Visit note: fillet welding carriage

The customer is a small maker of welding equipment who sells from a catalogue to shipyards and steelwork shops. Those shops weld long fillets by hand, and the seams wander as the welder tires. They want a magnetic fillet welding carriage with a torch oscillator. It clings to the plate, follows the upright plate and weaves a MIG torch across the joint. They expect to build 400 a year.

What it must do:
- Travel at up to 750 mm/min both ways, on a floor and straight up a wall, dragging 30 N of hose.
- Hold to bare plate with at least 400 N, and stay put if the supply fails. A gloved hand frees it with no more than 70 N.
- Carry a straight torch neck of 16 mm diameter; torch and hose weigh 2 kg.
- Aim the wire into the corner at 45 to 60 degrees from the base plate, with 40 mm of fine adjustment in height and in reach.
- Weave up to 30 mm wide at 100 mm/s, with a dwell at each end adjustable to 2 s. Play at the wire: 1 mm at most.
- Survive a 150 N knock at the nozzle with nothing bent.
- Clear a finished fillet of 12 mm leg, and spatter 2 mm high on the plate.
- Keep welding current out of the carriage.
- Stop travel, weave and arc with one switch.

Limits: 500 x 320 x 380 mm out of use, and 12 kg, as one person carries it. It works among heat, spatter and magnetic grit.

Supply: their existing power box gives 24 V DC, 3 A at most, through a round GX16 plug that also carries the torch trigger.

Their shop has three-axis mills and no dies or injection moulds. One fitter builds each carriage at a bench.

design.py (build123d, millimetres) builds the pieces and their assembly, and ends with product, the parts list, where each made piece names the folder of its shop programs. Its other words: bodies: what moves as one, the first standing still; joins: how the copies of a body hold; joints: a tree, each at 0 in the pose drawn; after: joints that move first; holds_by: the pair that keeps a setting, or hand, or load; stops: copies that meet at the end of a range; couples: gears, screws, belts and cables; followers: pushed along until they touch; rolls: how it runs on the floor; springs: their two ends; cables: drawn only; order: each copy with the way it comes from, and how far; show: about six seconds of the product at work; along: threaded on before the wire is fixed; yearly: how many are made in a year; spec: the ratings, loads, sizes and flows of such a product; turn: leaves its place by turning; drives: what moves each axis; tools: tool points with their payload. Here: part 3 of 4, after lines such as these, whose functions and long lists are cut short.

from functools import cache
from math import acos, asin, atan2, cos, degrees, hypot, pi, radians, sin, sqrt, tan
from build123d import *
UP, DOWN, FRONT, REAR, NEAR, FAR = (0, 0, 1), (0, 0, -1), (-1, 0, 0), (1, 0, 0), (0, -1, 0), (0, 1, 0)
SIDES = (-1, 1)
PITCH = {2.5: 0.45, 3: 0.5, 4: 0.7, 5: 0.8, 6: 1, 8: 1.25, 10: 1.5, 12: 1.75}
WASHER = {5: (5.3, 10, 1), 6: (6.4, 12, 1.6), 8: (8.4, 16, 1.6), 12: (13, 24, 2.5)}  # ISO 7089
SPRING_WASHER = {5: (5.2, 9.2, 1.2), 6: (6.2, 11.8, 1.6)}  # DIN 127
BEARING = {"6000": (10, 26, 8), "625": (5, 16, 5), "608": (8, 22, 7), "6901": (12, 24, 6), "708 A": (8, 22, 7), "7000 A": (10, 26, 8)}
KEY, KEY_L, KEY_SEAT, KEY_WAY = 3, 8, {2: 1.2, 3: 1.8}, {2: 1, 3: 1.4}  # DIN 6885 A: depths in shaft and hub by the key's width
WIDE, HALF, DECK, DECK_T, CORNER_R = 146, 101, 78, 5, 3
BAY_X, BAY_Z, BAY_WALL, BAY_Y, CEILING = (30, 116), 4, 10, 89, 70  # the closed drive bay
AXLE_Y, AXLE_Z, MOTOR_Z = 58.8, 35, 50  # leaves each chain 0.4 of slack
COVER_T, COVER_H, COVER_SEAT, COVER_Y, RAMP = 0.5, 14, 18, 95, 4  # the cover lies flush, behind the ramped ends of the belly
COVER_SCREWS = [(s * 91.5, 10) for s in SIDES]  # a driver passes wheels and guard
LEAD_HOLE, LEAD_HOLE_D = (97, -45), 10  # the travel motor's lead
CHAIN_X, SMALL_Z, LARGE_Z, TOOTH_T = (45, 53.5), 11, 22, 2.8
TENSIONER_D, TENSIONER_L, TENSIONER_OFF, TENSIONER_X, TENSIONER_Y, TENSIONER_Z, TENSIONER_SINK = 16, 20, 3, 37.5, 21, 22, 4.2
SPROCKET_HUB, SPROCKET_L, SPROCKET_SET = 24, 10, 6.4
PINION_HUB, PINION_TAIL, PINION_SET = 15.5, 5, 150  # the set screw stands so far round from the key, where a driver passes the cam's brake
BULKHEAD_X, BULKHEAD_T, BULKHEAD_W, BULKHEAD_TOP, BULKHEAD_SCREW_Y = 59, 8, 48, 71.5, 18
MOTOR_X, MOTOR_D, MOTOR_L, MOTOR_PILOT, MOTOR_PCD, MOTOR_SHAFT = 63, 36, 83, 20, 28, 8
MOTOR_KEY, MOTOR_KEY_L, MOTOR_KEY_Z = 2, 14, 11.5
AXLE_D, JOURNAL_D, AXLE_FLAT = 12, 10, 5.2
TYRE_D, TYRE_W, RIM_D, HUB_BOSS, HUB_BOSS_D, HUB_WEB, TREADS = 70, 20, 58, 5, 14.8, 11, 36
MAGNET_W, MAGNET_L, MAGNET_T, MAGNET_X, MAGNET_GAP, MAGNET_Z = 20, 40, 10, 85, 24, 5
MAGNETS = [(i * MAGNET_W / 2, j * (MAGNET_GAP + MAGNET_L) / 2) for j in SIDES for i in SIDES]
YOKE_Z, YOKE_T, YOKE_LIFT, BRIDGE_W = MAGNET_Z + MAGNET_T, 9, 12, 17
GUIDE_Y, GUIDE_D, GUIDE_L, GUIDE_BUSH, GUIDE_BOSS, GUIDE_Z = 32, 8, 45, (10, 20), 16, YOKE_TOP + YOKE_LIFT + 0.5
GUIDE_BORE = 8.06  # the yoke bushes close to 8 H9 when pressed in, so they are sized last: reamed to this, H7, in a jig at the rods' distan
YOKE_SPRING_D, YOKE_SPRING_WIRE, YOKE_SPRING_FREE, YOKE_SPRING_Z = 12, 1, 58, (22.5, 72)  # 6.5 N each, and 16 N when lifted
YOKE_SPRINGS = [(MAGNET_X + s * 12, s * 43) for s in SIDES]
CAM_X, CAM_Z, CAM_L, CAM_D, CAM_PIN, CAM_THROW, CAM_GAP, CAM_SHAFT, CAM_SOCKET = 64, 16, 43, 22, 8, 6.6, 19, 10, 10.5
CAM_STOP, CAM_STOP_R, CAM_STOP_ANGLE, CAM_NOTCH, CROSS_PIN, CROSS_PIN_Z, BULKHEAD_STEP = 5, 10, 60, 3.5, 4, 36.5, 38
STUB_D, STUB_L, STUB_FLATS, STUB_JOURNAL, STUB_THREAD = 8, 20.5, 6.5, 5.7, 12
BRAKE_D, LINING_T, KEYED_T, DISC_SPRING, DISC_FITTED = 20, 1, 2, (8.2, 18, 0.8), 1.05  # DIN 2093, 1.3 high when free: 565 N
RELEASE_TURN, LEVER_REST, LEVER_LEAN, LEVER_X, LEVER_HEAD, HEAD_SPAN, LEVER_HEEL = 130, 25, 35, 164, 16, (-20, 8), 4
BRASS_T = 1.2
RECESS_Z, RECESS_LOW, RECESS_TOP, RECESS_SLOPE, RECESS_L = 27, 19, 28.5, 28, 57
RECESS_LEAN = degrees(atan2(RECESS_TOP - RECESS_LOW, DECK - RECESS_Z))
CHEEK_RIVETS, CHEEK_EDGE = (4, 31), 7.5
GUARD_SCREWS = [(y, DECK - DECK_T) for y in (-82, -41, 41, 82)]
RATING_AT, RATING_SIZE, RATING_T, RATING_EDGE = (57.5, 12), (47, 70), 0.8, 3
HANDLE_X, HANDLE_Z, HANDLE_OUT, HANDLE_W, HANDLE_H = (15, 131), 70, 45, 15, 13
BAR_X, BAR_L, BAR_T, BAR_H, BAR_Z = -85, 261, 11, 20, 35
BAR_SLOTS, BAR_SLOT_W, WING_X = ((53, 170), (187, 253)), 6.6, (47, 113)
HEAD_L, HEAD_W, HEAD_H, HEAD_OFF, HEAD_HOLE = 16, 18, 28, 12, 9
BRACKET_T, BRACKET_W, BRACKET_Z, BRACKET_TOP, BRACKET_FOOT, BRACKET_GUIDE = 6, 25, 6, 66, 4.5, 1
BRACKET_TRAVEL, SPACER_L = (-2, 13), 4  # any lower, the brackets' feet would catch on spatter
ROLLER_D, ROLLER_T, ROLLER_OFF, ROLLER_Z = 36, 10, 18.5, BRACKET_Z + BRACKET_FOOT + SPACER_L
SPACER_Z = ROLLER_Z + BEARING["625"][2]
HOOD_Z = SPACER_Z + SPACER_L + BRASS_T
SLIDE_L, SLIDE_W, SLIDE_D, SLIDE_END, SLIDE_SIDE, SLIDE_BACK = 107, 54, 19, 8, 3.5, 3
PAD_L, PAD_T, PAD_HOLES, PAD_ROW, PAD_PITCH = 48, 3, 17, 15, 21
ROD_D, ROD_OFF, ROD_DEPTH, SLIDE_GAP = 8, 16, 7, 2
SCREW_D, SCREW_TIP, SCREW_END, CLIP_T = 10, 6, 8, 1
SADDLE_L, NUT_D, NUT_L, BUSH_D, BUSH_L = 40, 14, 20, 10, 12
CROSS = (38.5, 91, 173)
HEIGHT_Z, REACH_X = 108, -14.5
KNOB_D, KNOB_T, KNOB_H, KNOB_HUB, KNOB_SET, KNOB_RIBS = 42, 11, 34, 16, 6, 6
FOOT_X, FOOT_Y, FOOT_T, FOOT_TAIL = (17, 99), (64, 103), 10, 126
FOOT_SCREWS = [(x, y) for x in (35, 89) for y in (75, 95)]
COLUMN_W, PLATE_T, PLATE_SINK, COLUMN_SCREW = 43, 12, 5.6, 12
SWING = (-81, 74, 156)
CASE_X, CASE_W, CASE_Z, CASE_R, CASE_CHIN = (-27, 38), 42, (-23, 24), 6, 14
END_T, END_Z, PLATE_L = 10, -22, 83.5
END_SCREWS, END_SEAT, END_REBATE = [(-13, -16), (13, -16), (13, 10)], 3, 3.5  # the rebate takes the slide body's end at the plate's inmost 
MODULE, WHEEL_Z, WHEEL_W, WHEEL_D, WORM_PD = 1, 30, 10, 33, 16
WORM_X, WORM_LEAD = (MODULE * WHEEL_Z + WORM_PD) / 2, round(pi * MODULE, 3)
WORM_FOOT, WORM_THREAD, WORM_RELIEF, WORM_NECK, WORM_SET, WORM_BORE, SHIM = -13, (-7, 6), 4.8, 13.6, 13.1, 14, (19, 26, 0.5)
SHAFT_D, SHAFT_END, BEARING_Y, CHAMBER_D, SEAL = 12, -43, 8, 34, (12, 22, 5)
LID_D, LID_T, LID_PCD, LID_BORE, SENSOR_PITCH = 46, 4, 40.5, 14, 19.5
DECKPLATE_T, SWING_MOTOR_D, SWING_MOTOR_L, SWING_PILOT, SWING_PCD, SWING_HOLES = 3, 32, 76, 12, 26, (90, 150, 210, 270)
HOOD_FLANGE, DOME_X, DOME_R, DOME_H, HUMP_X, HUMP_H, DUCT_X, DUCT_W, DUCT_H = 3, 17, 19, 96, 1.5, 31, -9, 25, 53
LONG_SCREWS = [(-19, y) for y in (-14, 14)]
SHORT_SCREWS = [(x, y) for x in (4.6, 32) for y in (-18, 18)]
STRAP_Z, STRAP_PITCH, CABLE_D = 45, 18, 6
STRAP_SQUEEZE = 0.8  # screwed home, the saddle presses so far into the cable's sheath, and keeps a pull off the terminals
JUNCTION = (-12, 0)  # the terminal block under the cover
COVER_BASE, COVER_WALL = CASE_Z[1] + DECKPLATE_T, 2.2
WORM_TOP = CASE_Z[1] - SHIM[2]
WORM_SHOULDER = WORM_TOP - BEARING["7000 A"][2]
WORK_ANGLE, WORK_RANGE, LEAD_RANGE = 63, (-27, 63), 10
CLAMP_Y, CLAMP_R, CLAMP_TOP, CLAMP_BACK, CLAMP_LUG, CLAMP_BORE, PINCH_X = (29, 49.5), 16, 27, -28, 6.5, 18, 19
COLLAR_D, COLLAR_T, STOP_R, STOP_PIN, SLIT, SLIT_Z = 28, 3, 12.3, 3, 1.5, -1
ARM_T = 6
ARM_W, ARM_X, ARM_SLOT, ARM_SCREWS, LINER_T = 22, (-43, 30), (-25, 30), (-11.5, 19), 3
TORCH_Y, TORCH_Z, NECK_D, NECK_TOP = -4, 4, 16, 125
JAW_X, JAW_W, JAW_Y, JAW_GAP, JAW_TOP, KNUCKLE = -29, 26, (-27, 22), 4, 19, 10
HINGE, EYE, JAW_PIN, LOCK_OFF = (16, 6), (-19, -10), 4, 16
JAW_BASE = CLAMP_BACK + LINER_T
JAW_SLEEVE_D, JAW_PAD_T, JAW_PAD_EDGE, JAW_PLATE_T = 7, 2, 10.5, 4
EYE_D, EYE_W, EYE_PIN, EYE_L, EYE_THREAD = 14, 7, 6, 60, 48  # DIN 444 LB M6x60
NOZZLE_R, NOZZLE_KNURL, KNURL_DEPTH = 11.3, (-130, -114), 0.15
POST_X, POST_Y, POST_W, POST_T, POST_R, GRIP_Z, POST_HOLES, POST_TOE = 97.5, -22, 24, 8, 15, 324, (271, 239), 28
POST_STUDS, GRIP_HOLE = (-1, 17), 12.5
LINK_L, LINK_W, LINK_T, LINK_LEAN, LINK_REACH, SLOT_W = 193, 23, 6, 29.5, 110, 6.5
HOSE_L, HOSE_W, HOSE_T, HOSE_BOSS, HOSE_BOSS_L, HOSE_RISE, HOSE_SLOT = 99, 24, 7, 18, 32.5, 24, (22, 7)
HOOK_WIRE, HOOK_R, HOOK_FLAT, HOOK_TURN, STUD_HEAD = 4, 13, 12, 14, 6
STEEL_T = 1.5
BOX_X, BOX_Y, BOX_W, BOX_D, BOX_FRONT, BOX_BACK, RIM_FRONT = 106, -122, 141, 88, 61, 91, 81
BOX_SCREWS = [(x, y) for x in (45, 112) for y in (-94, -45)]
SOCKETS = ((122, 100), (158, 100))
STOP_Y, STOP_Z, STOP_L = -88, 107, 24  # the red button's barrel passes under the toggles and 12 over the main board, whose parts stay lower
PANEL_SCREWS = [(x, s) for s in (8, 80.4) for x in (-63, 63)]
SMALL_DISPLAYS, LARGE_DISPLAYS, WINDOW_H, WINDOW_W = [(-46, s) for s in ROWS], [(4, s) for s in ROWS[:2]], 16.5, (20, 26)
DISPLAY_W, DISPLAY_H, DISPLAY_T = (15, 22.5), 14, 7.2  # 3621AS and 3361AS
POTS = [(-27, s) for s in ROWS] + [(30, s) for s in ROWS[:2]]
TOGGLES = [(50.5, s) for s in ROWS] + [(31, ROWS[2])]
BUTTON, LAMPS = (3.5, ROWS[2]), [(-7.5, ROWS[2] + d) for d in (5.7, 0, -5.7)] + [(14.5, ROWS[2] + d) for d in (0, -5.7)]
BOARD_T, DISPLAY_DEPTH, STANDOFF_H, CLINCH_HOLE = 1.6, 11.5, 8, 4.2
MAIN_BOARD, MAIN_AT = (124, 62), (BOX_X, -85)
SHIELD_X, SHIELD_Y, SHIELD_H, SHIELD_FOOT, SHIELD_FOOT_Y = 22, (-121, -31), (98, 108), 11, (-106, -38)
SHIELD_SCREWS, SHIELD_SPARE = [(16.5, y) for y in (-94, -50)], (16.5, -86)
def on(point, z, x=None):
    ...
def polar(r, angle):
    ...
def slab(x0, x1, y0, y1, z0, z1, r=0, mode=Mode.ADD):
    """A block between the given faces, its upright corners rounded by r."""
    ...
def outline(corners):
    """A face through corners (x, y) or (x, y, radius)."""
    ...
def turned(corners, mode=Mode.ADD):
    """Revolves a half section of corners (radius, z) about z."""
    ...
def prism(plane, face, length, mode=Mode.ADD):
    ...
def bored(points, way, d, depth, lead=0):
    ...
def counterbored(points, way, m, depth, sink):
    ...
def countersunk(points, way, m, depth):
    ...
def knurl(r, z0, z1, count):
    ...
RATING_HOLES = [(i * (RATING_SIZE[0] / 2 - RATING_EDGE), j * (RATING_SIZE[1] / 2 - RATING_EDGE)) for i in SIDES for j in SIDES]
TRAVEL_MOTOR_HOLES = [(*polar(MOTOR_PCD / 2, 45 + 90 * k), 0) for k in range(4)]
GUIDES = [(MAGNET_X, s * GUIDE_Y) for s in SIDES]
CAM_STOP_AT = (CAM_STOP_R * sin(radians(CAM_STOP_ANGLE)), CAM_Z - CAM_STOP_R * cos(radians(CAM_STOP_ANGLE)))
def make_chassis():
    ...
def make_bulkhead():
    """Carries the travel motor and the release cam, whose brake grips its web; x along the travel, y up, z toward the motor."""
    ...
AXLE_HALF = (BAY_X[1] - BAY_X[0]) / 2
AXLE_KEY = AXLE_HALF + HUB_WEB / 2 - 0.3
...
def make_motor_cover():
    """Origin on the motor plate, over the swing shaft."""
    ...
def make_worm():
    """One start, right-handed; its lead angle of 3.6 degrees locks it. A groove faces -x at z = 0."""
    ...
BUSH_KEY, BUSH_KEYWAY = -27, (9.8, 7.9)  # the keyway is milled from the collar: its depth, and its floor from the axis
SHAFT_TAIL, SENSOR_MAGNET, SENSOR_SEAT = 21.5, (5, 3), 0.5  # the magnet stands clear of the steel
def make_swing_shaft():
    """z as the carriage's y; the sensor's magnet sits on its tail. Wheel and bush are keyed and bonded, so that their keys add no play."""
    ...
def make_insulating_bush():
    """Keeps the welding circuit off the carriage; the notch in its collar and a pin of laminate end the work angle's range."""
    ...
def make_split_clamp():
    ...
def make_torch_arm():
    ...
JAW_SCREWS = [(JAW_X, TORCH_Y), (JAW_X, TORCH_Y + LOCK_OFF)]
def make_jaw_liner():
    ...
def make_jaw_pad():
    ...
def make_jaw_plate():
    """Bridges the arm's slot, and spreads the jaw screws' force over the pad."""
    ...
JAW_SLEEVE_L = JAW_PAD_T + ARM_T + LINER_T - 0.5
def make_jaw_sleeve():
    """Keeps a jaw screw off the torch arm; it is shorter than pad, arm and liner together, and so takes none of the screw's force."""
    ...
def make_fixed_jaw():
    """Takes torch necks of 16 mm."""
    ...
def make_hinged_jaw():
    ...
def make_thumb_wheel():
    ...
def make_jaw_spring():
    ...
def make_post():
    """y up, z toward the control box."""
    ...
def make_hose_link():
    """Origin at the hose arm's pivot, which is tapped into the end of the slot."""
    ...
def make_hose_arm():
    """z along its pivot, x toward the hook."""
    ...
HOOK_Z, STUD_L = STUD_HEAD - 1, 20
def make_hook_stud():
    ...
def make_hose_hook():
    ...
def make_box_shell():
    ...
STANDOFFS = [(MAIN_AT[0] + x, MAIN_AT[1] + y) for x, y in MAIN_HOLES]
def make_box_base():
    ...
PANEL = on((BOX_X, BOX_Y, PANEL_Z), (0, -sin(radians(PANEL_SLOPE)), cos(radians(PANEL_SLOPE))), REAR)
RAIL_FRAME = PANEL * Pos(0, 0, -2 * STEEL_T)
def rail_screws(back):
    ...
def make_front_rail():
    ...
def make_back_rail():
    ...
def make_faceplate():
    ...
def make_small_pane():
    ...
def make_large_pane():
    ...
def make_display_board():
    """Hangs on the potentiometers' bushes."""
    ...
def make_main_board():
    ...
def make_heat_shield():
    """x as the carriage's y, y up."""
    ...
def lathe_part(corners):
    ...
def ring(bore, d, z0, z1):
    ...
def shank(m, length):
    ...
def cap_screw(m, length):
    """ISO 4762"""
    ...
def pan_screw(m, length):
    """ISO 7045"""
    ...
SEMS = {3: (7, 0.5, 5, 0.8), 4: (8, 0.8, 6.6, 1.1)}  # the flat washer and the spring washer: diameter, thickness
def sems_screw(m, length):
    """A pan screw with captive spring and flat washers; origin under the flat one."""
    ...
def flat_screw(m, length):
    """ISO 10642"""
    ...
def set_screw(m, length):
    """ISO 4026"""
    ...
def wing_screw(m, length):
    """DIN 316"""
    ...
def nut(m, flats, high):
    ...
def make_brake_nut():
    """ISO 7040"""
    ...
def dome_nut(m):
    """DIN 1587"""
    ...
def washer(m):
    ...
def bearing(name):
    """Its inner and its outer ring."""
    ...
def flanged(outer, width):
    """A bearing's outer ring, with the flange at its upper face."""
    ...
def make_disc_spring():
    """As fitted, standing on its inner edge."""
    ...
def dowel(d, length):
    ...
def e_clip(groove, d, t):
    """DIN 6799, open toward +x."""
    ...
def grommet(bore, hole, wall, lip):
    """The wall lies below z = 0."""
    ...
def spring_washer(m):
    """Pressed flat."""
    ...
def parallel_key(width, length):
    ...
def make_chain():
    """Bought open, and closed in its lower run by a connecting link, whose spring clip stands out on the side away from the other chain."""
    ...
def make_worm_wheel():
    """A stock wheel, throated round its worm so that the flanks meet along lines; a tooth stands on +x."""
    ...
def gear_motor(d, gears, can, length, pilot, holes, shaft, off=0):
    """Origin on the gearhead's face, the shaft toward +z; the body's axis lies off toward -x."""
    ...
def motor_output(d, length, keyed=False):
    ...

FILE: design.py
def make_magnet():
    """North at +z; countersunk from both faces, so that it is screwed on with either pole toward the plate."""
    with BuildPart() as magnet:
        slab(-MAGNET_W / 2, MAGNET_W / 2, -MAGNET_L / 2, MAGNET_L / 2, 0, MAGNET_T, 1)
        countersunk([(0, 0, 0)], DOWN, 4, MAGNET_T)
        countersunk([(0, 0, MAGNET_T)], UP, 4, MAGNET_T)
    return magnet.part


def make_carrying_handle():
    (x0, x1), w = HANDLE_X, HANDLE_W / 2
    with BuildPart() as handle:
        prism(Plane.XY.offset(-HANDLE_H / 2), outline([(x0 - w, 0), (x0 + w, 0), (x0 + w, HANDLE_OUT - 12, 8), (x1 - w, HANDLE_OUT - 12, 8), (x1 - w, 0), (x1 + w, 0),
                                                        (x1 + w, HANDLE_OUT, 18), (x0 - w, HANDLE_OUT, 18)]), HANDLE_H)
        fillet([e for e in handle.edges().filter_by(Plane.XY) if e.center().Y > 1], 2)
        counterbored([(x, HANDLE_OUT, 0) for x in HANDLE_X], FAR, 5, HANDLE_OUT, HANDLE_OUT - HANDLE_SEAT)
    return handle.part


HANDLE_SEAT, GRIP_L, GRIP_THREAD = 18, 100, 24


def make_grip():
    return lathe_part([(6, 0), (10, 0), (12.3, 44), (12.6, 44.3), (12.8, GRIP_L, 2), (9.5, GRIP_L), (9, 40), (0, 40), (0, GRIP_THREAD), (6, GRIP_THREAD)])


def make_star_knob():
    with BuildPart() as knob:
        turned([(3, 0), (7, 0), (7.5, 12), (16, 13), (16, 23, 2), (0, 24), (0, 15), (3, 15)])
        with PolarLocations(19, 7):
            Cylinder(5.5, 60, mode=Mode.SUBTRACT)
    return knob.part


def make_eye_bolt():
    """DIN 444 LB; its hole is H9."""
    with BuildPart() as bolt:
        Cylinder(EYE_D / 2, EYE_W, rotation=(0, 90, 0))
        turned([(0, 0), (3, 0), (3, EYE_L - 0.6), (2.4, EYE_L), (0, EYE_L)])
        bored([(EYE_W / 2, 0, 0)], REAR, EYE_PIN + 0.03, EYE_W)
    return bolt.part


def make_torch_neck():
    """The shielding gas leaves its bore by two holes behind the contact tip."""
    with BuildPart() as neck:
        turned([(3, NECK_TOP), (4.7, NECK_TOP), (4.7, 107), (4.3, 107), (4.3, 105), (5.4, 105), (5.4, 97), (5.8, 97), (5.8, -78), (10, -78), (10, -82), (7, -82), (7, -111),
                (4.5, -113), (4.5, -135), (3, -135)])
        bored([(5, 0, -120)], REAR, 3, 10)
    return neck.part


def make_gas_nozzle():
    with BuildPart() as nozzle:
        turned([(7, -82), (11.7, -82), (11.7, -110), (10.5, -110), (10.5, -112), (NOZZLE_R, -112), (NOZZLE_R, NOZZLE_TIP, 1), (9.5, NOZZLE_TIP), (9.5, -111), (7, -111)])
        knurl(NOZZLE_R, *NOZZLE_KNURL, 48)
    return nozzle.part


def make_cable_saddle():
    r = CABLE_D / 2
    rise = r - 0.1 - STRAP_SQUEEZE
    with BuildPart() as saddle:
        with BuildSketch(Plane.XZ):
            Rectangle(STRAP_PITCH + 7, 1, align=(Align.CENTER, Align.MIN))
            Rectangle(CABLE_D + 2, rise, align=(Align.CENTER, Align.MIN))
            with Locations((0, rise)):
                Circle(r + 1.1)
                Circle(r + 0.1, mode=Mode.SUBTRACT)
            Rectangle(CABLE_D + 0.2, rise, align=(Align.CENTER, Align.MIN), mode=Mode.SUBTRACT)
            Rectangle(STRAP_PITCH, 3, align=(Align.CENTER, Align.MAX), mode=Mode.SUBTRACT)
        extrude(amount=3, both=True)
        bored([(s * STRAP_PITCH / 2, 0, 1) for s in SIDES], UP, 2.8, 1)
    return saddle.part


def make_angle_sensor():
    with BuildPart() as sensor:
        turned([(0, 0), (13.5, 0), (13.5, 3), (6.5, 3), (6.5, 8, 1), (0, 8)])
        bored([(s * SENSOR_PITCH / 2, 0, 3) for s in SIDES], UP, 3.2, 3)
    return sensor.part


def make_junction_block():
    with BuildPart() as block:
        slab(-5, 5, -9, 9, 0, 9, 1)
        bored([(0, 0, 9)], UP, 3.2, 9)
    return block.part


def make_toggle():
    with BuildPart() as switch:
        slab(-7, 7, -8, 8, -STEEL_T - 15, -STEEL_T, 1)
        slab(-4, 4, -5, 5, -STEEL_T - 20, -STEEL_T - 15)
        turned([(0, -STEEL_T), (6, -STEEL_T), (6, 7), (1.9, 7), (1.9, 13), (2.6, 21, 2), (0, 21)])
    return switch.part


def make_potentiometer():
    with BuildPart() as pot:
        slab(-4.8, 4.8, -5.5, 5.5, -DISPLAY_DEPTH, -STEEL_T)
        turned([(0, -STEEL_T), (3.5, -STEEL_T), (3.5, 4), (3, 4), (3, 15), (0, 15)])
    return pot.part


def make_panel_knob():
    with BuildPart() as knob:
        turned([(6.1, 1), (7, 1), (7, 17), (6, 18), (0, 18), (0, 15), (3, 15), (3, 5), (6.1, 5)])
        slab(3, 8, -0.4, 0.4, 17.5, 19, mode=Mode.SUBTRACT)
    return knob.part


def display(width):
    """Stands on the display board."""
    with BuildPart() as module:
        slab(-width / 2, width / 2, -DISPLAY_H / 2, DISPLAY_H / 2, -DISPLAY_DEPTH, DISPLAY_T - DISPLAY_DEPTH)
    return module.part


# Where the pieces stand

def in_line(z, frame=Location()):
    return frame * Pos(0, 0, z)


MOTOR = on((MOTOR_X, 0, MOTOR_Z), FRONT, UP)
CHAINS = [on((x, 0, MOTOR_Z), way, DOWN) for x, way in zip(CHAIN_X, (REAR, FRONT))]
SPROCKETS = [chain * Pos(*AXLE_FROM_MOTOR) for chain in CHAINS]
TENSIONERS = [on((TENSIONER_X, s * TENSIONER_Y, TENSIONER_Z), REAR, DOWN) * Rot(0, 0, -s * tensioner_turn()) * Pos(TENSIONER_OFF, 0, 0) for s in SIDES]
AXLES = [on((WIDE / 2, s * AXLE_Y, AXLE_Z), REAR, DOWN) for s in SIDES]
WHEELS = [on((x, s * AXLE_Y, AXLE_Z), way, DOWN) for s in SIDES for x, way in zip(BAY_X, (FRONT, REAR))]
PINION = CHAINS[0] * Rot(0, 0, 180)
POLES = [on((MAGNET_X + x, y, MAGNET_Z + MAGNET_T / 2), UP if x * y > 0 else DOWN, REAR) for x, y in MAGNETS]  # each block is turned over against its neighbours
CAM = on((CAM_X, 0, CAM_Z), REAR, DOWN) * Rot(0, 0, -LEVER_REST)
BRAKE = CAM * on((0, 0, BULKHEAD_X - LINING_T - CAM_X), DOWN, REAR)
RELEASE = CAM * Rot(0, 0, -90)
LEVER = RELEASE * on(LEVER_ROOT, LEVER_WAY)
GUARD = on((-BRASS_T, 0, 0), REAR, FAR)
CHEEKS = [GUARD * Pos(s * RECESS_LOW, RECESS_Z, BRASS_T) * Rot(0, 0, -s * RECESS_LEAN) for s in SIDES]
BARS = [on((BAR_X, s * HALF, BAR_Z), (0, 0, s), REAR) for s in SIDES]
WINGS = [on((x, s * (HALF + BAR_T), BAR_Z), (0, s, 0), (cos(radians(a)), 0, sin(radians(a)))) for s in SIDES for x, a in zip(WING_X, (40, 35))]
BRACKETS = [Pos(BRACKET_X, s * (HALF + HEAD_OFF), 0) for s in SIDES]
ROLLERS = [place * Pos(-ROLLER_OFF, 0, 0) for place in BRACKETS]
BRACKET_SCREWS = [place * on((0, 0, BRACKET_SCREW_Z), FRONT) for place in BRACKETS]
SLIDES = [on((CROSS[0], CROSS[1] + SLIDE_GAP / 2, HEIGHT_Z), NEAR, UP), on((REACH_X, CROSS[1] - SLIDE_GAP / 2, CROSS[2]), FAR, REAR)]
SCREWS = [slide * on((0, 0, -ROD_DEPTH), REAR, UP) for slide in SLIDES]
NUTS = [Pos(CROSS) * on((0, SADDLE_AXIS, 0), UP, REAR), Pos(CROSS) * on((0, -SADDLE_AXIS, 0), REAR, UP)]
COLUMN = on((CROSS[0], COLUMN_Y, DECK + FOOT_T), FAR, UP)
PLATE = on((PLATE_X, PLATE_Y, CROSS[2]), NEAR, REAR)
CASE = Pos(SWING)
END = CASE * on((CASE_X[1], 0, 0), REAR, FAR)
SHAFT = CASE * on((0, 0, 0), FAR, REAR)
LID = CASE * on((0, CASE_W / 2, 0), FAR, FRONT)
WORM = CASE * Pos(WORM_X, 0, 0)
COVER = in_line(COVER_BASE, CASE)
STRAP = COVER * on((DUCT_X, 0, STRAP_Z), FRONT, FAR)
ALONG, ACROSS = (cos(radians(WORK_ANGLE)), 0, sin(radians(WORK_ANGLE))), (-sin(radians(WORK_ANGLE)), 0, cos(radians(WORK_ANGLE)))
HOLDER = on((SWING[0], 0, SWING[2]), ACROSS, ALONG)
TORCH = HOLDER * on((0, TORCH_Y, TORCH_Z), REAR, UP)
NOZZLE_TIP = -161
ARM_BOLTS = [HOLDER * on((x, sum(CLAMP_Y) / 2, CLAMP_BACK - ARM_T), DOWN) for x in ARM_SCREWS]
JAW_PLATE_Z = CLAMP_BACK - ARM_T - JAW_PAD_T - JAW_PLATE_T
JAW_BOLTS = [HOLDER * on((x, y, JAW_PLATE_Z), DOWN) for x, y in JAW_SCREWS]
PINCH = HOLDER * Pos(PINCH_X, sum(CLAMP_Y) / 2, CLAMP_LUG)
THUMB = HOLDER * Pos(JAW_X, EYE[0], JAW_TOP)
GRIP = on((POST_X, POST_Y, GRIP_Z), FAR, REAR)
GRIP_NUT = on((POST_X, POST_Y - POST_T, GRIP_Z), NEAR, REAR)
ELBOW = (POST_X + LINK_REACH * sin(radians(LINK_LEAN)), POST_Y, POST_HOLES[0] - LINK_REACH * cos(radians(LINK_LEAN)))
LINK = on(ELBOW, FAR, (-sin(radians(LINK_LEAN)), 0, cos(radians(LINK_LEAN))))
LINK_WING = LINK * Pos(LINK_REACH, 0, LINK_T)
HOSE = on(ELBOW, FAR, (cos(radians(HOSE_RISE)), 0, sin(radians(HOSE_RISE)))) * Pos(0, 0, LINK_T)
HOOK_SEAT = HOSE * on((HOSE_L, -HOSE_T / 2, HOSE_W / 2), NEAR, UP)
HOOK = HOOK_SEAT * Pos(0, 0, WASHER[6][2]) * Rot(0, 0, HOOK_TURN)
PLUGS = [on((x, BOX_Y + BOX_D, z), FAR, REAR) for x, z in SOCKETS]
STOP_BUTTON = on((BOX_X + BOX_W / 2, STOP_Y, STOP_Z), REAR, FAR)
MAIN_Z = DECK + STANDOFF_H


def on_panel(points, z=0):
    return [PANEL * Pos(x, s, z) for x, s in points]

if __name__ == "__main__":
    key, chain, hub, tyre, axle, sprocket, cap, tensioner = parallel_key(KEY, KEY_L), make_chain(), make_wheel_hub(), make_tyre(), make_axle(), make_axle_sprocket(), make_bore_cap(), make_chain_tensioner()
    bar, bracket, roller, spacer, hood = make_guide_bar(), make_roller_bracket(), make_guide_roller(), make_roller_spacer(), make_roller_hood()
    slide_body, lead_screw, lead_nut, slide_knob = make_slide_body(), make_lead_screw(), make_lead_nut(), make_slide_knob()
    magnet, yoke_spring, disc_spring, jaw_sleeve = make_magnet(), make_yoke_spring(), make_disc_spring(), make_jaw_sleeve()
    guide_bush, lining = ring(GUIDE_BORE, GUIDE_BUSH[0], 0, GUIDE_BUSH[1]), ring(CAM_SHAFT + 0.2, BRAKE_D, 0, LINING_T)
    axle_ring = flanged(bearing("6000")[1], BEARING["6000"][2])
    toggle, pot, panel_knob = make_toggle(), make_potentiometer(), make_panel_knob()
    rivet = lathe_part([(0, 1.2), (1.75, 1.2, 1.1), (1.75, 0), (1, 0), (1, -2 * BRASS_T), (1.75, -2 * BRASS_T), (1.75, -2 * BRASS_T - 1.2, 1.1), (0, -2 * BRASS_T - 1.2)])
    drive_rivet = lathe_part([(0, 1.2), (2, 1.2, 1.1), (2, 0), (1.02, 0), (1.02, -3.7), (0.8, -4), (0, -4)])
    bush, thrust, slide_clip = ring(ROD_D + 0.04, BUSH_D, 0, BUSH_L), ring(SCREW_D + 0.2, KNOB_HUB, 0, 1), e_clip(8, 16, CLIP_T)
    stud, deck_nut, standoff = lathe_part([*shank(6, 30), (3, -0.6), (2.4, 0), (0, 0)]), nut(6, 10, 5.2), ring(3, CLINCH_HOLE, 0, STANDOFF_H)
    clinch_nut = lathe_part([(1.5, -0.9), (CLINCH_HOLE / 2, -0.9), (CLINCH_HOLE / 2, 0), (3.15, 0), (3.15, 1.5), (1.5, 1.5)])
    socket = lathe_part([(0, -13), (5, -13), (5, -8), (8, -8), (8, 0), (9.5, 0), (9.5, 2), (8, 2), (8, 8), (0, 8)])
    plug = lathe_part([(8, 2.5), (9.3, 2.5), (9.3, 13), (7.5, 13), (7.5, 32), (6.5, 36), (4, 36), (4, 20), (0, 20), (0, 8), (8, 8)])
    plug_boot = lathe_part([(3.2, 30), (4, 30), (4, 36), (6, 36), (4.8, 60), (3.2, 60)])
    socket_nut, toggle_washer, toggle_nut, pot_nut = nut(16, 19, 3), ring(12.2, 17, 0, 0.5), nut(12, 14, 2), nut(7, 10, 2)
    boot = lathe_part([(6, 2.5), (6.6, 2.5), (6.6, 9.5, 2), (4, 10.5), (3.2, 14), (2, 14), (1.9, 13), (1.9, 7), (6, 7)])
    lamp = lathe_part([(0, -DISPLAY_DEPTH), (1.9, -DISPLAY_DEPTH), (1.9, -3), (1.5, -3), (1.5, 1.2, 1.4), (0, 1.2)])
    small_display, large_display, small_pane, large_pane = display(DISPLAY_W[0]), display(DISPLAY_W[1]), make_small_pane(), make_large_pane()
    assembly = Compound(children=[
        Location() * make_chassis(),  # Chassis-1
        on((BULKHEAD_X, 0, 0), REAR, FAR) * make_bulkhead(),  # Bulkhead-1
        *[Pos(BULKHEAD_X + BULKHEAD_T / 2, s * BULKHEAD_SCREW_Y, DECK - 0.05) * flat_screw(4, 12) for s in SIDES],  # Bulkhead screw
        MOTOR * gear_motor(MOTOR_D, 40, 32, MOTOR_L, MOTOR_PILOT, TRAVEL_MOTOR_HOLES, MOTOR_SHAFT),  # Travel motor-1
        MOTOR * motor_output(MOTOR_SHAFT, 20, keyed=True),  # Travel motor shaft-1
        MOTOR * Pos(MOTOR_SHAFT / 2 - KEY_SEAT[MOTOR_KEY], 0, MOTOR_KEY_Z) * parallel_key(MOTOR_KEY, MOTOR_KEY_L),  # Motor key-1
        *[MOTOR * Pos(x, y, MOTOR_X - BULKHEAD_X - 0.05) * flat_screw(3, 8) for x, y, z in TRAVEL_MOTOR_HOLES],  # Travel motor screw
        PINION * make_motor_sprocket(),  # Motor sprocket-1
        PINION * on((*polar(MOTOR_SHAFT / 2 + 4, PINION_SET), CHAIN_GAP / 2), PINION_SET_WAY) * set_screw(4, 4),  # Motor sprocket screw-1
        *[place * chain for place in CHAINS],  # Chain
        *[place * tensioner for place in TENSIONERS],  # Chain tensioner
        *[on((BAY_X[0] + TENSIONER_SINK, s * TENSIONER_Y, TENSIONER_Z), FRONT) * cap_screw(4, 12) for s in SIDES],  # Tensioner screw
        *[place * axle for place in AXLES],  # Axle
        *[place * sprocket for place in SPROCKETS],  # Axle sprocket
        *[place * on((AXLE_FLAT + 6, 0, SPROCKET_SET), REAR) * set_screw(5, 6) for place in SPROCKETS],  # Axle sprocket screw
        *[in_line(-BEARING["6000"][2], place) * bearing("6000")[0] for place in WHEELS],  # Axle bearing inner
        *[in_line(-BEARING["6000"][2], place) * axle_ring for place in WHEELS],  # Axle bearing outer
        *[place * Pos(JOURNAL_D / 2 - KEY_SEAT[KEY], 0, AXLE_KEY - AXLE_HALF) * key for place in WHEELS],  # Wheel key
        *[place * hub for place in WHEELS],  # Wheel hub
        *[place * tyre for place in WHEELS],  # Tyre
        *[in_line(HUB_WEB, place) * washer(8) for place in WHEELS],  # Wheel washer
        *[in_line(HUB_WEB + WASHER[8][2], place) * dome_nut(8) for place in WHEELS],  # Wheel nut
        *[on((x, 0, MOTOR_Z), way, UP) * cap for x, way in ((BAY_X[0], FRONT), (WIDE, REAR))],  # Bore cap
        Pos(MAGNET_X, 0, 0) * make_magnet_yoke(),  # Magnet yoke-1
        *[in_line(-MAGNET_T / 2, place) * magnet for place in POLES],  # Magnet
        *[on((MAGNET_X + x, y, MAGNET_Z + 0.05), DOWN) * flat_screw(4, 16) for x, y in MAGNETS],  # Magnet screw
        *[Pos(x, y, YOKE_Z) * dowel(GUIDE_D, GUIDE_L) for x, y in GUIDES],  # Yoke rod
        *[Pos(x, y, GUIDE_Z) * guide_bush for x, y in GUIDES],  # Yoke bush
        *[Pos(x, y, YOKE_SPRING_Z[0]) * yoke_spring for x, y in YOKE_SPRINGS],  # Yoke spring
        CAM * make_release_cam(),  # Release cam-1
        *[in_line(-LINING_T, place) * lining for place in (CAM, BRAKE)],  # Friction washer
        BRAKE * make_keyed_washer(),  # Keyed washer-1
        *[BRAKE * on((0, 0, KEYED_T + z), side) * disc_spring for z, side in ((0, UP), (2 * DISC_FITTED, DOWN))],  # Disc spring
        in_line(KEYED_T + 2 * DISC_FITTED, BRAKE) * make_brake_nut(),  # Brake nut-1
        on((CAM_X + CAM_L - CAM_NOTCH + 0.3, *CAM_STOP_AT), REAR) * dowel(CAM_STOP, 12),  # Cam stop pin-1
        CAM * on((*polar(-10, CAM_STOP_ANGLE), CROSS_PIN_Z), CROSS_PIN_WAY) * dowel(CROSS_PIN, 20),  # Cam cross pin-1
        RELEASE * make_release_shaft(),  # Release shaft-1
        LEVER * make_release_lever(),  # Release lever-1
        Pos(WIDE / 2, 0, BAY_Z) * make_bottom_cover(),  # Bottom cover-1
        *[on((x + s * COVER_T, y, z), (s, 0, 0)) * pan_screw(3, 6) for x, s in zip(BAY_X, SIDES) for y, z in COVER_SCREWS],  # Cover screw
        GUARD * make_spatter_guard(),  # Spatter guard-1
        CHEEKS[0] * make_near_cheek(),  # Near cheek-1
        CHEEKS[1] * make_far_cheek(),  # Far cheek-1
        *[place * Pos(s * CHEEK_EDGE, d, BRASS_T) * rivet for s, place in zip(SIDES, CHEEKS) for d in CHEEK_RIVETS],  # Cheek rivet
        *[on((-BRASS_T, y, z), FRONT) * sems_screw(3, 8) for y, z in GUARD_SCREWS],  # Guard screw
        Pos(*RATING_AT, DECK) * make_rating_plate(),  # Rating plate-1
        *[Pos(RATING_AT[0] + x, RATING_AT[1] + y, DECK + RATING_T) * drive_rivet for x, y in RATING_HOLES],  # Plate rivet
        Pos(0, HALF, HANDLE_Z) * make_carrying_handle(),  # Carrying handle-1
        *[on((x, HALF + HANDLE_SEAT, HANDLE_Z), FAR) * cap_screw(5, 25) for x in HANDLE_X],  # Handle screw
        *[place * bar for place in BARS],  # Guide bar
        *[place * washer(6) for place in WINGS],  # Bar washer
        *[in_line(WASHER[6][2], place) * spring_washer(6) for place in WINGS],  # Bar spring washer
        *[in_line(WASHER[6][2] + SPRING_WASHER[6][2], place) * wing_screw(6, 25) for place in WINGS],  # Bar wing screw
        *[place * bracket for place in BRACKETS],  # Roller bracket
        *[place * washer(5) for place in BRACKET_SCREWS],  # Bracket washer
        *[in_line(WASHER[5][2], place) * spring_washer(5) for place in BRACKET_SCREWS],  # Bracket spring washer
        *[in_line(WASHER[5][2] + SPRING_WASHER[5][2], place) * cap_screw(5, 16) for place in BRACKET_SCREWS],  # Bracket screw
        *[place * on((0, 0, BRACKET_Z + 0.05), DOWN) * flat_screw(5, 25) for place in ROLLERS],  # Roller bolt
        *[in_line(ROLLER_Z, place) * roller for place in ROLLERS],  # Guide roller
        *[in_line(ROLLER_Z, place) * bearing("625")[0] for place in ROLLERS],  # Roller bearing inner
        *[in_line(ROLLER_Z, place) * bearing("625")[1] for place in ROLLERS],  # Roller bearing outer
        *[in_line(z, place) * spacer for z in (SPACER_Z, ROLLER_Z - SPACER_L) for place in ROLLERS],  # Roller spacer
        *[in_line(HOOD_Z - BRASS_T, place) * hood for place in BRACKETS],  # Roller hood
        *[in_line(HOOD_Z, place) * washer(5) for place in ROLLERS],  # Roller washer
        *[in_line(HOOD_Z + WASHER[5][2], place) * dome_nut(5) for place in ROLLERS],  # Roller nut
        Pos(0, 0, DECK) * make_slide_foot(),  # Slide foot-1
        *[Pos(x, y, DECK + FOOT_T - 5.4) * cap_screw(5, 12) for x, y in FOOT_SCREWS],  # Foot screw
        COLUMN * make_slide_column(),  # Slide column-1
        *[on((x, y, DECK + 0.05), DOWN) * flat_screw(5, 20) for x, y in COLUMN_SCREWS],  # Column screw
        *[place * slide_body for place in SLIDES],  # Slide body
        *[place * on((x, y, -SLIDE_D - PAD_T - PLATE_T + PLATE_SINK), DOWN) * cap_screw(5, 12) for place in SLIDES for x, y in pad_holes()],  # Pad screw
        *[place * Pos(0, s * ROD_OFF, 0) * dowel(ROD_D, SLIDE_L) for place in SCREWS for s in SIDES],  # Slide rod
        *[place * Pos(spot) * set_screw(3, 3) for place in SLIDES for spot in ROD_SCREWS],  # Rod screw
        Pos(CROSS) * make_saddle(),  # Saddle-1
        *[place * Pos(s * ROD_OFF, 0, z) * bush for place in NUTS for s in SIDES for z in (-SADDLE_L / 2, SADDLE_L / 2 - BUSH_L)],  # Slide bush
        *[place * lead_nut for place in NUTS],  # Lead nut
        *[place * lead_screw for place in SCREWS],  # Lead screw
        *[in_line(CLIP_Z, place) * Rot(0, 0, 180) * slide_clip for place in SCREWS],  # Lead screw clip
        *[in_line(SLIDE_L, place) * thrust for place in SCREWS],  # Thrust washer
        *[in_line(KNOB_Z, place) * slide_knob for place in SCREWS],  # Slide knob
        *[place * on((7.2, 0, KNOB_Z + KNOB_SET), REAR) * set_screw(4, 4) for place in SCREWS],  # Knob screw
        PLATE * make_oscillator_plate(),  # Oscillator plate-1
        END * make_end_plate(),  # End plate-1
        *[PLATE * on((5.4 - END_T, y, PLATE_T / 2), FRONT) * cap_screw(5, 12) for y in END_BOLTS],  # End plate screw
        *[END * Pos(y, z, END_SEAT) * cap_screw(4, 10) for y, z in END_SCREWS],  # Gearcase screw
        CASE * make_gearcase(),  # Gearcase-1
        in_line(-CASE_W / 2, SHAFT) * ring(*SEAL[:2], 0, SEAL[2]),  # Shaft seal-1
        in_line(-BEARING_Y - BEARING["6901"][2], SHAFT) * bearing("6901")[0],  # Front bearing inner-1
        in_line(-BEARING_Y - BEARING["6901"][2], SHAFT) * bearing("6901")[1],  # Front bearing outer-1
        in_line(BEARING_Y, SHAFT) * bearing("608")[0],  # Back bearing inner-1
        in_line(BEARING_Y, SHAFT) * bearing("608")[1],  # Back bearing outer-1
        SHAFT * make_swing_shaft(),  # Swing shaft-1
        SHAFT * make_worm_wheel(),  # Worm wheel-1
        in_line(WHEEL_W / 2 + 0.02, SHAFT) * Rot(0, 0, 180) * slide_clip,  # Worm wheel clip-1
        *[SHAFT * Pos(d / 2 - KEY_SEAT[KEY], 0, z) * key for d, z in ((JOURNAL_D, 0), (SHAFT_D, BUSH_KEY))],  # Swing key
        in_line(SHAFT_TAIL - SENSOR_SEAT, SHAFT) * ring(0, SENSOR_MAGNET[0], 0, SENSOR_MAGNET[1]),  # Sensor magnet-1
        LID * make_bearing_lid(),  # Bearing lid-1
        *[LID * Pos(-x, z, LID_T) * cap_screw(3, 10) for x, z in LID_SCREWS],  # Lid screw
        in_line(LID_T, LID) * make_angle_sensor(),  # Angle sensor-1
        *[LID * Pos(s * SENSOR_PITCH / 2, 0, LID_T + 3) * pan_screw(3, 8) for s in SIDES],  # Sensor screw
        WORM * make_worm(),  # Worm-1
        in_line(WORM_FOOT - BEARING["708 A"][2], WORM) * bearing("708 A")[0],  # Lower bearing inner-1
        in_line(WORM_FOOT - BEARING["708 A"][2], WORM) * bearing("708 A")[1],  # Lower bearing outer-1
        in_line(WORM_SHOULDER, WORM) * bearing("7000 A")[0],  # Upper bearing inner-1
        in_line(WORM_SHOULDER, WORM) * bearing("7000 A")[1],  # Upper bearing outer-1
        in_line(WORM_TOP, WORM) * ring(*SHIM[:2], 0, SHIM[2]),  # Worm shim-1
        WORM * on((5.5, 0, WORM_SET), REAR) * set_screw(3, 3),  # Worm screw-1
        CASE * on((CASE_X[1] - 0.1, 0, WORM_SET), REAR) * set_screw(4, 4),  # Grease plug-1
        in_line(CASE_Z[1], CASE) * make_motor_plate(),  # Motor plate-1
        WORM * on((0, 0, COVER_BASE), DOWN, REAR) * gear_motor(SWING_MOTOR_D, 34, 27, SWING_MOTOR_L, SWING_PILOT, SWING_MOTOR_HOLES, 6, WORM_X - DOME_X),  # Swing motor-1
        WORM * on((0, 0, COVER_BASE), DOWN, REAR) * motor_output(6, 16),  # Swing motor shaft-1
        *[CASE * on((x, y, CASE_Z[1] + 0.05), DOWN) * flat_screw(3, 8) for x, y in SWING_MOTOR_SCREWS],  # Swing motor screw
        COVER * Pos(*JUNCTION) * make_junction_block(),  # Junction block-1
        COVER * Pos(*JUNCTION, 9) * pan_screw(3, 12),  # Junction screw-1
        COVER * make_motor_cover(),  # Motor cover-1
        COVER * Pos(SLEEVE_X, 0, HUMP_H) * grommet(CABLE_D + 0.2, SLEEVE_D, COVER_WALL, 0.25),  # Cable sleeve-1
        COVER * on((SENSOR_LEAD[0], CASE_W / 2, SENSOR_LEAD[1]), FAR) * grommet(3.2, LEAD_GROMMET_D, COVER_WALL, 0.7),  # Lead grommet-1
        *[COVER * Pos(x, y, HOOD_FLANGE) * cap_screw(3, 10) for x, y in SHORT_SCREWS],  # Flange screw
        *[COVER * Pos(x, y, HUMP_H) * pan_screw(4, 40) for x, y in LONG_SCREWS],  # Long cover screw
        STRAP * make_cable_saddle(),  # Cable saddle-1
        *[STRAP * Pos(s * STRAP_PITCH / 2, 0, 1) * pan_screw(2.5, 5) for s in SIDES],  # Saddle screw
        in_line(CLAMP_Y[0] - SWING[1], SHAFT) * make_insulating_bush(),  # Insulating bush-1
        HOLDER * make_split_clamp(),  # Split clamp-1
        HOLDER * on((-STOP_R, CLAMP_Y[1] - 5.2, 0), FAR) * dowel(STOP_PIN, 8),  # Clamp stop pin-1
        PINCH * washer(6),  # Pinch washer-1
        in_line(WASHER[6][2], PINCH) * spring_washer(6),  # Pinch spring washer-1
        in_line(WASHER[6][2] + SPRING_WASHER[6][2], PINCH) * cap_screw(6, 20),  # Pinch screw-1
        in_line(CLAMP_BACK - ARM_T, HOLDER) * make_torch_arm(),  # Torch arm-1
        *[place * washer(5) for place in ARM_BOLTS],  # Arm washer
        *[in_line(WASHER[5][2], place) * spring_washer(5) for place in ARM_BOLTS],  # Arm spring washer
        *[in_line(WASHER[5][2] + SPRING_WASHER[5][2], place) * cap_screw(5, 16) for place in ARM_BOLTS],  # Arm screw
        *[HOLDER * Pos(x, y, JAW_BASE - JAW_SLEEVE_L) * jaw_sleeve for x, y in JAW_SCREWS],  # Jaw sleeve
        in_line(JAW_PLATE_Z + JAW_PLATE_T, HOLDER) * make_jaw_pad(),  # Jaw pad-1
        in_line(JAW_PLATE_Z, HOLDER) * make_jaw_plate(),  # Jaw plate-1
        *[place * spring_washer(5) for place in JAW_BOLTS],  # Spring washer
        *[in_line(SPRING_WASHER[5][2], place) * cap_screw(5, 25) for place in JAW_BOLTS],  # Jaw screw
        in_line(CLAMP_BACK, HOLDER) * make_jaw_liner(),  # Jaw liner-1
        HOLDER * make_fixed_jaw(),  # Fixed jaw-1
        HOLDER * make_hinged_jaw(),  # Hinged jaw-1
        HOLDER * on((JAW_X - 12, *HINGE), REAR) * dowel(JAW_PIN, 24),  # Jaw pin-1
        HOLDER * on((JAW_X - 12, *EYE), REAR) * dowel(EYE_PIN, 24),  # Eye pin-1
        HOLDER * Pos(JAW_X, *EYE) * make_eye_bolt(),  # Eye bolt-1
        THUMB * ring(6.4, 18, 0, WASHER[6][2]),  # Jaw washer-1
        in_line(WASHER[6][2], THUMB) * make_jaw_spring(),  # Jaw spring-1
        in_line(WASHER[6][2], THUMB) * make_thumb_wheel(),  # Thumb wheel-1
        TORCH * make_torch_neck(),  # Torch neck-1
        TORCH * lathe_part([(4.3, 105.1), (5.9, 105.1, 0.7), (5.9, 106.9, 0.7), (4.3, 106.9)]),  # Torch seal-1
        TORCH * ring(11.6, NECK_D, -78, 80),  # Torch sleeve-1
        TORCH * lathe_part([(0.6, -127), (3, -127), (3, -135), (4, -135), (4, -155), (2.5, NOZZLE_TIP + 2), (0.6, NOZZLE_TIP + 2)]),  # Contact tip-1
        TORCH * make_gas_nozzle(),  # Gas nozzle-1
        on((POST_X, POST_Y, 0), NEAR, REAR) * make_post(),  # Post-1
        *[Pos(POST_X, y, CEILING + 30.5) * stud for y in POST_STUDS],  # Post stud
        *[Pos(POST_X, y, DECK + POST_T) * washer(6) for y in POST_STUDS],  # Post washer
        *[Pos(POST_X, y, DECK + POST_T + WASHER[6][2]) * spring_washer(6) for y in POST_STUDS],  # Post spring washer
        *[Pos(POST_X, y, DECK + POST_T + WASHER[6][2] + SPRING_WASHER[6][2]) * deck_nut for y in POST_STUDS],  # Post nut
        GRIP * make_grip(),  # Grip-1
        in_line(22, GRIP) * lathe_part([*shank(12, 45), (6, -1.2), (4.8, 0), (0, 0)]),  # Grip stud-1
        GRIP_NUT * washer(12),  # Grip washer-1
        in_line(WASHER[12][2], GRIP_NUT) * dome_nut(12),  # Grip nut-1
        LINK * make_hose_link(),  # Hose link-1
        LINK_WING * washer(6),  # Link washer-1
        in_line(WASHER[6][2], LINK_WING) * wing_screw(6, 16),  # Link wing screw-1
        HOSE * make_hose_arm(),  # Hose arm-1
        in_line(HOSE_BOSS_L, HOSE) * washer(8),  # Elbow washer-1
        in_line(HOSE_BOSS_L + WASHER[8][2], HOSE) * wing_screw(8, 40),  # Elbow wing screw-1
        HOOK_SEAT * washer(6),  # Hook washer-1
        HOOK * make_hook_stud(),  # Hook stud-1
        in_line(HOOK_Z, HOOK) * make_hose_hook(),  # Hose hook-1
        HOOK_SEAT * on((0, 0, -HOSE_T), DOWN) * make_star_knob(),  # Hook knob-1
        on((BOX_X, BOX_Y, DECK), FAR, FRONT) * make_box_shell(),  # Box shell-1
        Pos(BOX_X, BOX_Y, DECK) * make_box_base(),  # Box base-1
        *[Pos(x, y, DECK + STEEL_T) * pan_screw(4, 8) for x, y in BOX_SCREWS],  # Box screw
        Pos(*LEAD_HOLE, DECK + STEEL_T) * grommet(4.6, LEAD_HOLE_D - 2, STEEL_T, 0.8),  # Grommet-1
        *[Pos(x, y, DECK) * standoff for x, y in STANDOFFS],  # Standoff
        Pos(*MAIN_AT, MAIN_Z) * make_main_board(),  # Main board-1
        *[Pos(x, y, MAIN_Z + BOARD_T) * pan_screw(3, 6) for x, y in STANDOFFS],  # Board screw
        PLUGS[0] * socket,  # Swing socket-1
        PLUGS[1] * socket,  # Supply socket-1
        STOP_BUTTON * lathe_part([(0, -STOP_L), (7.4, -STOP_L), (7.4, -8), (8, -8), (8, 0), (12, 0), (12, 9), (14.5, 9), (14.5, 21, 3), (0, 21)]),  # Stop button-1
        *[in_line(-STEEL_T - 3, place) * socket_nut for place in (*PLUGS, STOP_BUTTON)],  # Socket nut
        PLUGS[0] * plug,  # Swing plug-1
        PLUGS[1] * plug,  # Supply plug-1
        PLUGS[0] * plug_boot,  # Plug boot-1
        RAIL_FRAME * make_front_rail(),  # Front rail-1

        RAIL_FRAME * make_back_rail(),  # Back rail-1
        *[place * on((0, 0, -2 * STEEL_T), DOWN) * clinch_nut for place in on_panel(PANEL_SCREWS) + rail_screws(0) + rail_screws(1)],  # Rail nut
        *[place * sems_screw(3, 8) for back in (0, 1) for place in rail_screws(back)],  # Rail screw
        in_line(-STEEL_T, PANEL) * make_faceplate(),  # Faceplate-1
        *[place * small_pane for place in on_panel(SMALL_DISPLAYS)],  # Small pane
        *[place * large_pane for place in on_panel(LARGE_DISPLAYS)],  # Large pane
        *[place * sems_screw(3, 8) for place in on_panel(PANEL_SCREWS)],  # Faceplate screw
        in_line(-DISPLAY_DEPTH - BOARD_T, PANEL) * make_display_board(),  # Display board-1
        *[place * small_display for place in on_panel(SMALL_DISPLAYS)],  # Two-digit display
        *[place * large_display for place in on_panel(LARGE_DISPLAYS)],  # Three-digit display
        *[place * lamp for place in on_panel(LAMPS)],  # Mode lamp
        *[place * pot for place in on_panel(POTS)],  # Potentiometer
        *[place * pot_nut for place in on_panel(POTS + [BUTTON])],  # Bush nut
        *[place * panel_knob for place in on_panel(POTS)],  # Panel knob
        PANEL * Pos(*TOGGLES[0]) * toggle,  # Weld toggle-1
        *[place * toggle for place in on_panel(TOGGLES[1:3])],  # Toggle switch
        PANEL * Pos(*TOGGLES[3]) * toggle,  # Centring toggle-1
        *[place * toggle_washer for place in on_panel(TOGGLES)],  # Toggle washer
        *[place * toggle_nut for place in on_panel(TOGGLES, 0.5)],  # Toggle nut
        *[place * boot for place in on_panel(TOGGLES)],  # Toggle boot
        PANEL * Pos(*BUTTON) * lathe_part([(0, -18), (3, -18), (3, -13), (4.8, -13), (4.8, -STEEL_T), (3.5, -STEEL_T), (3.5, 6), (1.8, 6), (1.8, 11), (0, 11)]),  # Mode button-1
        PANEL * Pos(*BUTTON) * lathe_part([(1.8, 7.5), (3.4, 7.5), (3.4, 13, 1), (0, 13), (0, 11), (1.8, 11)]),  # Button cap-1
        on((SHIELD_X, 0, DECK), REAR, FAR) * make_heat_shield(),  # Heat shield-1
        *[Pos(x, y, DECK + STEEL_T) * sems_screw(4, 8) for x, y in SHIELD_SCREWS],  # Shield screw
    ])


def copies(name, *numbers):
    """copies("Tyre", 4) names all four; copies("Tyre", 3, 4) the third and fourth."""
    return [f"{name}-{k}" for k in range(numbers[0] if len(numbers) > 1 else 1, numbers[-1] + 1)]


def one(*names):
    return [f"{name}-1" for name in names]


def at(place, *point):
    return [round(v, 3) for v in (place * Pos(*point or (0, 0, 0))).position]


def way(place, direction=UP):
    return [round(v, 5) for v in (place * Pos(direction)).position - place.position]


def put(names, origin=None, travel=30, **more):
    step = {"put": [names] if isinstance(names, str) else names}
    return step | ({"from": list(origin), "travel": travel} if origin else {}) | more


def group(name, steps, origin, travel, **more):
    return [{"group": name, "steps": steps}, put("@" + name, origin, travel, **more)]


def made(material, finish, **more):
    return {"material": material, "finish": finish} | more


def bought(name, finish="zinc steel", **more):
    return {"bought": name, "finish": finish} | more


def thread(male, d, z0, z1, pitch=None, x=0, y=0):
    return {"male": male, "d": d, "pitch": pitch or PITCH[d], "from": [x, y, z0], "to": [x, y, z1]}


def wing(m, length, finish="zinc steel"):
    return bought(f"wing screw DIN 316 M{m}x{length}", finish, material="steel", threads=[thread(True, m, 0, -length)])


def sems(m, length, finish="zinc steel"):
    return bought(f"pan head screw M{m}x{length} with captive spring and flat washers, GB 9074.4", finish, material="steel",
                  threads=[thread(True, m, 0, SEMS[m][1] + SEMS[m][3] - length)])


ALUMINIUM, SHEET_STEEL, BRASS, SILVER, BLACK, GOLD = "aluminium 6061-T6", "steel DC01", "brass C260", "aluminium", "#2b2b2d paint", "brass"
RED_FILTER = "#a01820 clear plastic"
TRAVEL_MOTOR = "planetary gear motor 36 mm, 24 V 15 W, 3000 rpm, 369:1, with Hall encoder"
SWING_MOTOR = "spur gear motor 32 mm with its shaft 6 off centre, 24 V 11 W, 5000 rpm, 20:1"
PUSH_BUTTON = "push button 7 mm with red cap, 1 A, momentary"
GX16 = {"Swing": 5, "Supply": 4}  # neither plug fits the other's socket
NECK = "straight MIG torch neck 350 A with tip and nozzle"
MADE = {
    "Chassis": made("aluminium A356", SILVER), "Bulkhead": made(ALUMINIUM, SILVER), "Bore cap": made(ALUMINIUM, SILVER),
    "Axle": made("steel C45", "blackened steel"), "Axle sprocket": made("steel C45", "blackened steel"), "Motor sprocket": made("steel C45", "blackened steel"),
    "Chain tensioner": made("brass C360", GOLD), "Yoke spring": made("spring steel", "zinc steel"),
    "Wheel hub": made(ALUMINIUM, SILVER), "Tyre": made("silicone", "black rubber"), "Bottom cover": made("stainless steel 304", "stainless steel"),
    "Magnet yoke": made("structural steel S355", "zinc steel"), "Keyed washer": made("stainless steel 304", "stainless steel"),
    "Release cam": made("steel C45", "blackened steel", threads=[thread(True, STUB_D, -STUB_L, STUB_THREAD - STUB_L)]),
    "Release shaft": made("steel C45", "zinc steel"), "Release lever": made("free-cutting steel 11SMnPb30", "chrome"),
    "Spatter guard": made(BRASS, GOLD), "Near cheek": made(BRASS, GOLD), "Far cheek": made(BRASS, GOLD), "Rating plate": made(BRASS, BLACK),
    "Guide bar": made(ALUMINIUM, SILVER), "Roller bracket": made("brass C360", GOLD), "Roller hood": made(BRASS, GOLD),
    "Guide roller": made("steel C45", "blackened steel"), "Roller spacer": made("brass C360", GOLD),
    "Slide foot": made(ALUMINIUM, SILVER), "Slide column": made(ALUMINIUM, SILVER), "Slide body": made(ALUMINIUM, SILVER), "Saddle": made(ALUMINIUM, SILVER),
    "Lead nut": made("brass C360", GOLD, threads=[thread(False, SCREW_D, -NUT_L / 2, NUT_L / 2)]),
    "Lead screw": made("free-cutting steel 11SMnPb30", "zinc steel", threads=[thread(True, SCREW_D, *SCREW_THREAD)]), "Slide knob": made(ALUMINIUM, "chrome"),
    "Oscillator plate": made(ALUMINIUM, SILVER), "End plate": made(ALUMINIUM, SILVER), "Gearcase": made(ALUMINIUM, BLACK), "Bearing lid": made(ALUMINIUM, BLACK),
    "Motor plate": made("aluminium 5052-H32", BLACK), "Motor cover": made("aluminium A356", BLACK),
    "Worm": made("alloy steel 42CrMo4", "steel"), "Swing shaft": made("steel C45", "blackened steel"),
    "Insulating bush": made("phenolic laminate", "#7a4a34 plastic"), "Split clamp": made(ALUMINIUM, SILVER), "Torch arm": made("structural steel S355", "chrome"),
    "Jaw liner": made("phenolic laminate", "#5a2e22 plastic"), "Jaw sleeve": made("phenolic laminate", "#5a2e22 plastic"),
    "Jaw pad": made("phenolic laminate", "#5a2e22 plastic"), "Jaw plate": made("mild steel S235", "zinc steel"),
    "Fixed jaw": made(ALUMINIUM, BLACK), "Hinged jaw": made(ALUMINIUM, BLACK),
    "Thumb wheel": made(ALUMINIUM, SILVER), "Jaw spring": made("stainless steel 304", "stainless steel"),
    "Post": made("structural steel S355", "zinc steel"), "Hose link": made(ALUMINIUM, SILVER), "Hose arm": made(ALUMINIUM, SILVER),
    "Hook stud": made("mild steel S235", "zinc steel", threads=[thread(True, 6, -2, -STUD_L)]), "Hose hook": made("mild steel S235", "zinc steel"),
    "Box shell": made(SHEET_STEEL, BLACK), "Box base": made(SHEET_STEEL, BLACK), "Heat shield": made(SHEET_STEEL, BLACK),
    "Front rail": made(SHEET_STEEL, "zinc steel"), "Back rail": made(SHEET_STEEL, "zinc steel"), "Faceplate": made("aluminium 5052-H32", "#e6e6e8 paint"),
    "Small pane": made("PC", RED_FILTER), "Large pane": made("PC", RED_FILTER),
    "Main board": made("FR4", "green plastic"), "Display board": made("FR4", "green plastic"),
}
STANDARD = {
    "ISO10642 M4x12": ["Bulkhead screw"], "ISO10642 M3x8": ["Travel motor screw", "Swing motor screw"],
    "ISO10642 M4x16": ["Magnet screw"], "ISO10642 M5x20": ["Column screw"], "ISO10642 M5x25": ["Roller bolt"],
    "ISO4026 M3x3": ["Rod screw", "Worm screw"], "ISO4026 M4x4": ["Motor sprocket screw", "Knob screw", "Grease plug"], "ISO4026 M5x6": ["Axle sprocket screw"],
    "ISO4762 M3x10": ["Flange screw", "Lid screw"], "ISO4762 M4x10": ["Gearcase screw"], "ISO4762 M4x12": ["Tensioner screw"],
    "ISO4762 M5x12": ["Foot screw", "Pad screw", "End plate screw"],
    "ISO4762 M5x16": ["Bracket screw", "Arm screw"], "ISO4762 M5x25": ["Handle screw", "Jaw screw"], "ISO4762 M6x20": ["Pinch screw"],
    "ISO7045 M2.5x5": ["Saddle screw"], "ISO7045 M3x6": ["Cover screw", "Board screw"], "ISO7045 M3x8": ["Sensor screw"],
    "ISO7045 M3x12": ["Junction screw"], "ISO7045 M4x8": ["Box screw"], "ISO7045 M4x40": ["Long cover screw"],
    "ISO7089 M5": ["Bracket washer", "Roller washer", "Arm washer"], "ISO7089 M6": ["Bar washer", "Pinch washer", "Post washer", "Link washer", "Hook washer"],
    "ISO7089 M8": ["Wheel washer", "Elbow washer"], "ISO7089 M12": ["Grip washer"], "ISO4032 M6": ["Post nut"], "ROD M6x30": ["Post stud"], "ROD M12x45": ["Grip stud"],
    "DIN1587 M5": ["Roller nut"], "DIN1587 M8": ["Wheel nut"], "ISO7040 M8": ["Brake nut"], "DIN6799 8": ["Lead screw clip", "Worm wheel clip"],
    "ISO2338 4x20": ["Cam cross pin"], "ISO2338 4x24": ["Jaw pin"], "ISO2338 5x12": ["Cam stop pin"], "ISO2338 6x24": ["Eye pin"], "ISO2338 8x45": ["Yoke rod"],
    "STANDOFF M3x8": ["Standoff"], "CLINCH M3": ["Rail nut"],
    **{f"BEARING {size}": [f"{name} bearing inner", f"{name} bearing outer"]
       for name, size in (("Roller", "625"), ("Front", "6901"), ("Back", "608"))},
}
BLACKENED = ("Flange screw", "Rod screw", "Worm screw", "Knob screw", "Motor sprocket screw", "Axle sprocket screw", "Lead screw clip", "Worm wheel clip")
UNITS = {
    "Travel motor": bought(TRAVEL_MOTOR, "steel", grams=400, threads=[thread(False, 3, 0, -6, x=x, y=y) for x, y, z in TRAVEL_MOTOR_HOLES]),
    "Travel motor shaft": bought(TRAVEL_MOTOR, "steel", grams=15),
    "Swing motor": bought(SWING_MOTOR, "steel", grams=240, threads=[thread(False, 3, 0, -6, x=x, y=y) for x, y, z in SWING_MOTOR_HOLES]),
    "Swing motor shaft": bought(SWING_MOTOR, "steel", grams=6),
    "Chain": bought("roller chain ANSI 25 (04C), 36 links with a connecting link", "blackened steel", material="steel", grams=35),
    "Wheel key": bought("parallel key DIN 6885 A 3x3x8", "steel", material="steel"), "Swing key": bought("parallel key DIN 6885 A 3x3x8", "steel", material="steel"),
    "Motor key": bought("parallel key DIN 6885 A 2x2x14", "steel", material="steel"),
    **{f"Axle bearing {part}": bought("flanged ball bearing F6000-2RS, 10x26x8", "steel", material="bearing steel 100Cr6") for part in ("inner", "outer")},
    "Magnet": bought("neodymium block magnet N48SH 40x20x10, magnetised through its thickness, countersunk for M4 from both faces", "nickel", grams=58),
    "Yoke bush": bought(f"wrapped bronze bush 8x10x20, unlined, reamed to {GUIDE_BORE} H7 after pressing in", "bronze", material="bronze"),
    "Friction washer": bought("friction washer 10x20x1, resin-bonded lining, friction 0.3", "#4a4038 plastic", material="phenolic laminate"),
    "Disc spring": bought("disc spring DIN 2093 18x8.2x0.8, free height 1.3", "blackened steel", material="spring steel"),
    "Guard screw": sems(3, 8, GOLD), "Rail screw": sems(3, 8), "Faceplate screw": sems(3, 8), "Shield screw": sems(4, 8),
    "Worm wheel": bought("throated worm wheel, module 1, 30 teeth, for a 16 mm worm, bore 10 with keyway, aluminium bronze", "bronze", material="bronze"),
    **{f"{name} bearing {part}": bought(f"angular contact ball bearing {size}, 30 degrees", "steel", material="bearing steel 100Cr6")
       for name, size in (("Lower", "708 A"), ("Upper", "7000 A")) for part in ("inner", "outer")},
    "Worm shim": bought("shim ring DIN 988 19x26x0.5", "steel", material="steel"),
    "Clamp stop pin": bought("ground laminate dowel 3x8", "#7a4a34 plastic", material="phenolic laminate"),
    "Sensor magnet": bought("neodymium disc magnet 5x3, magnetised across its diameter", "nickel", grams=0.4),
    "Cheek rivet": bought("RIVET 2x2.4", GOLD), "Plate rivet": bought("round-head grooved pin ISO 8746 2x4", "copper", material="brass"),
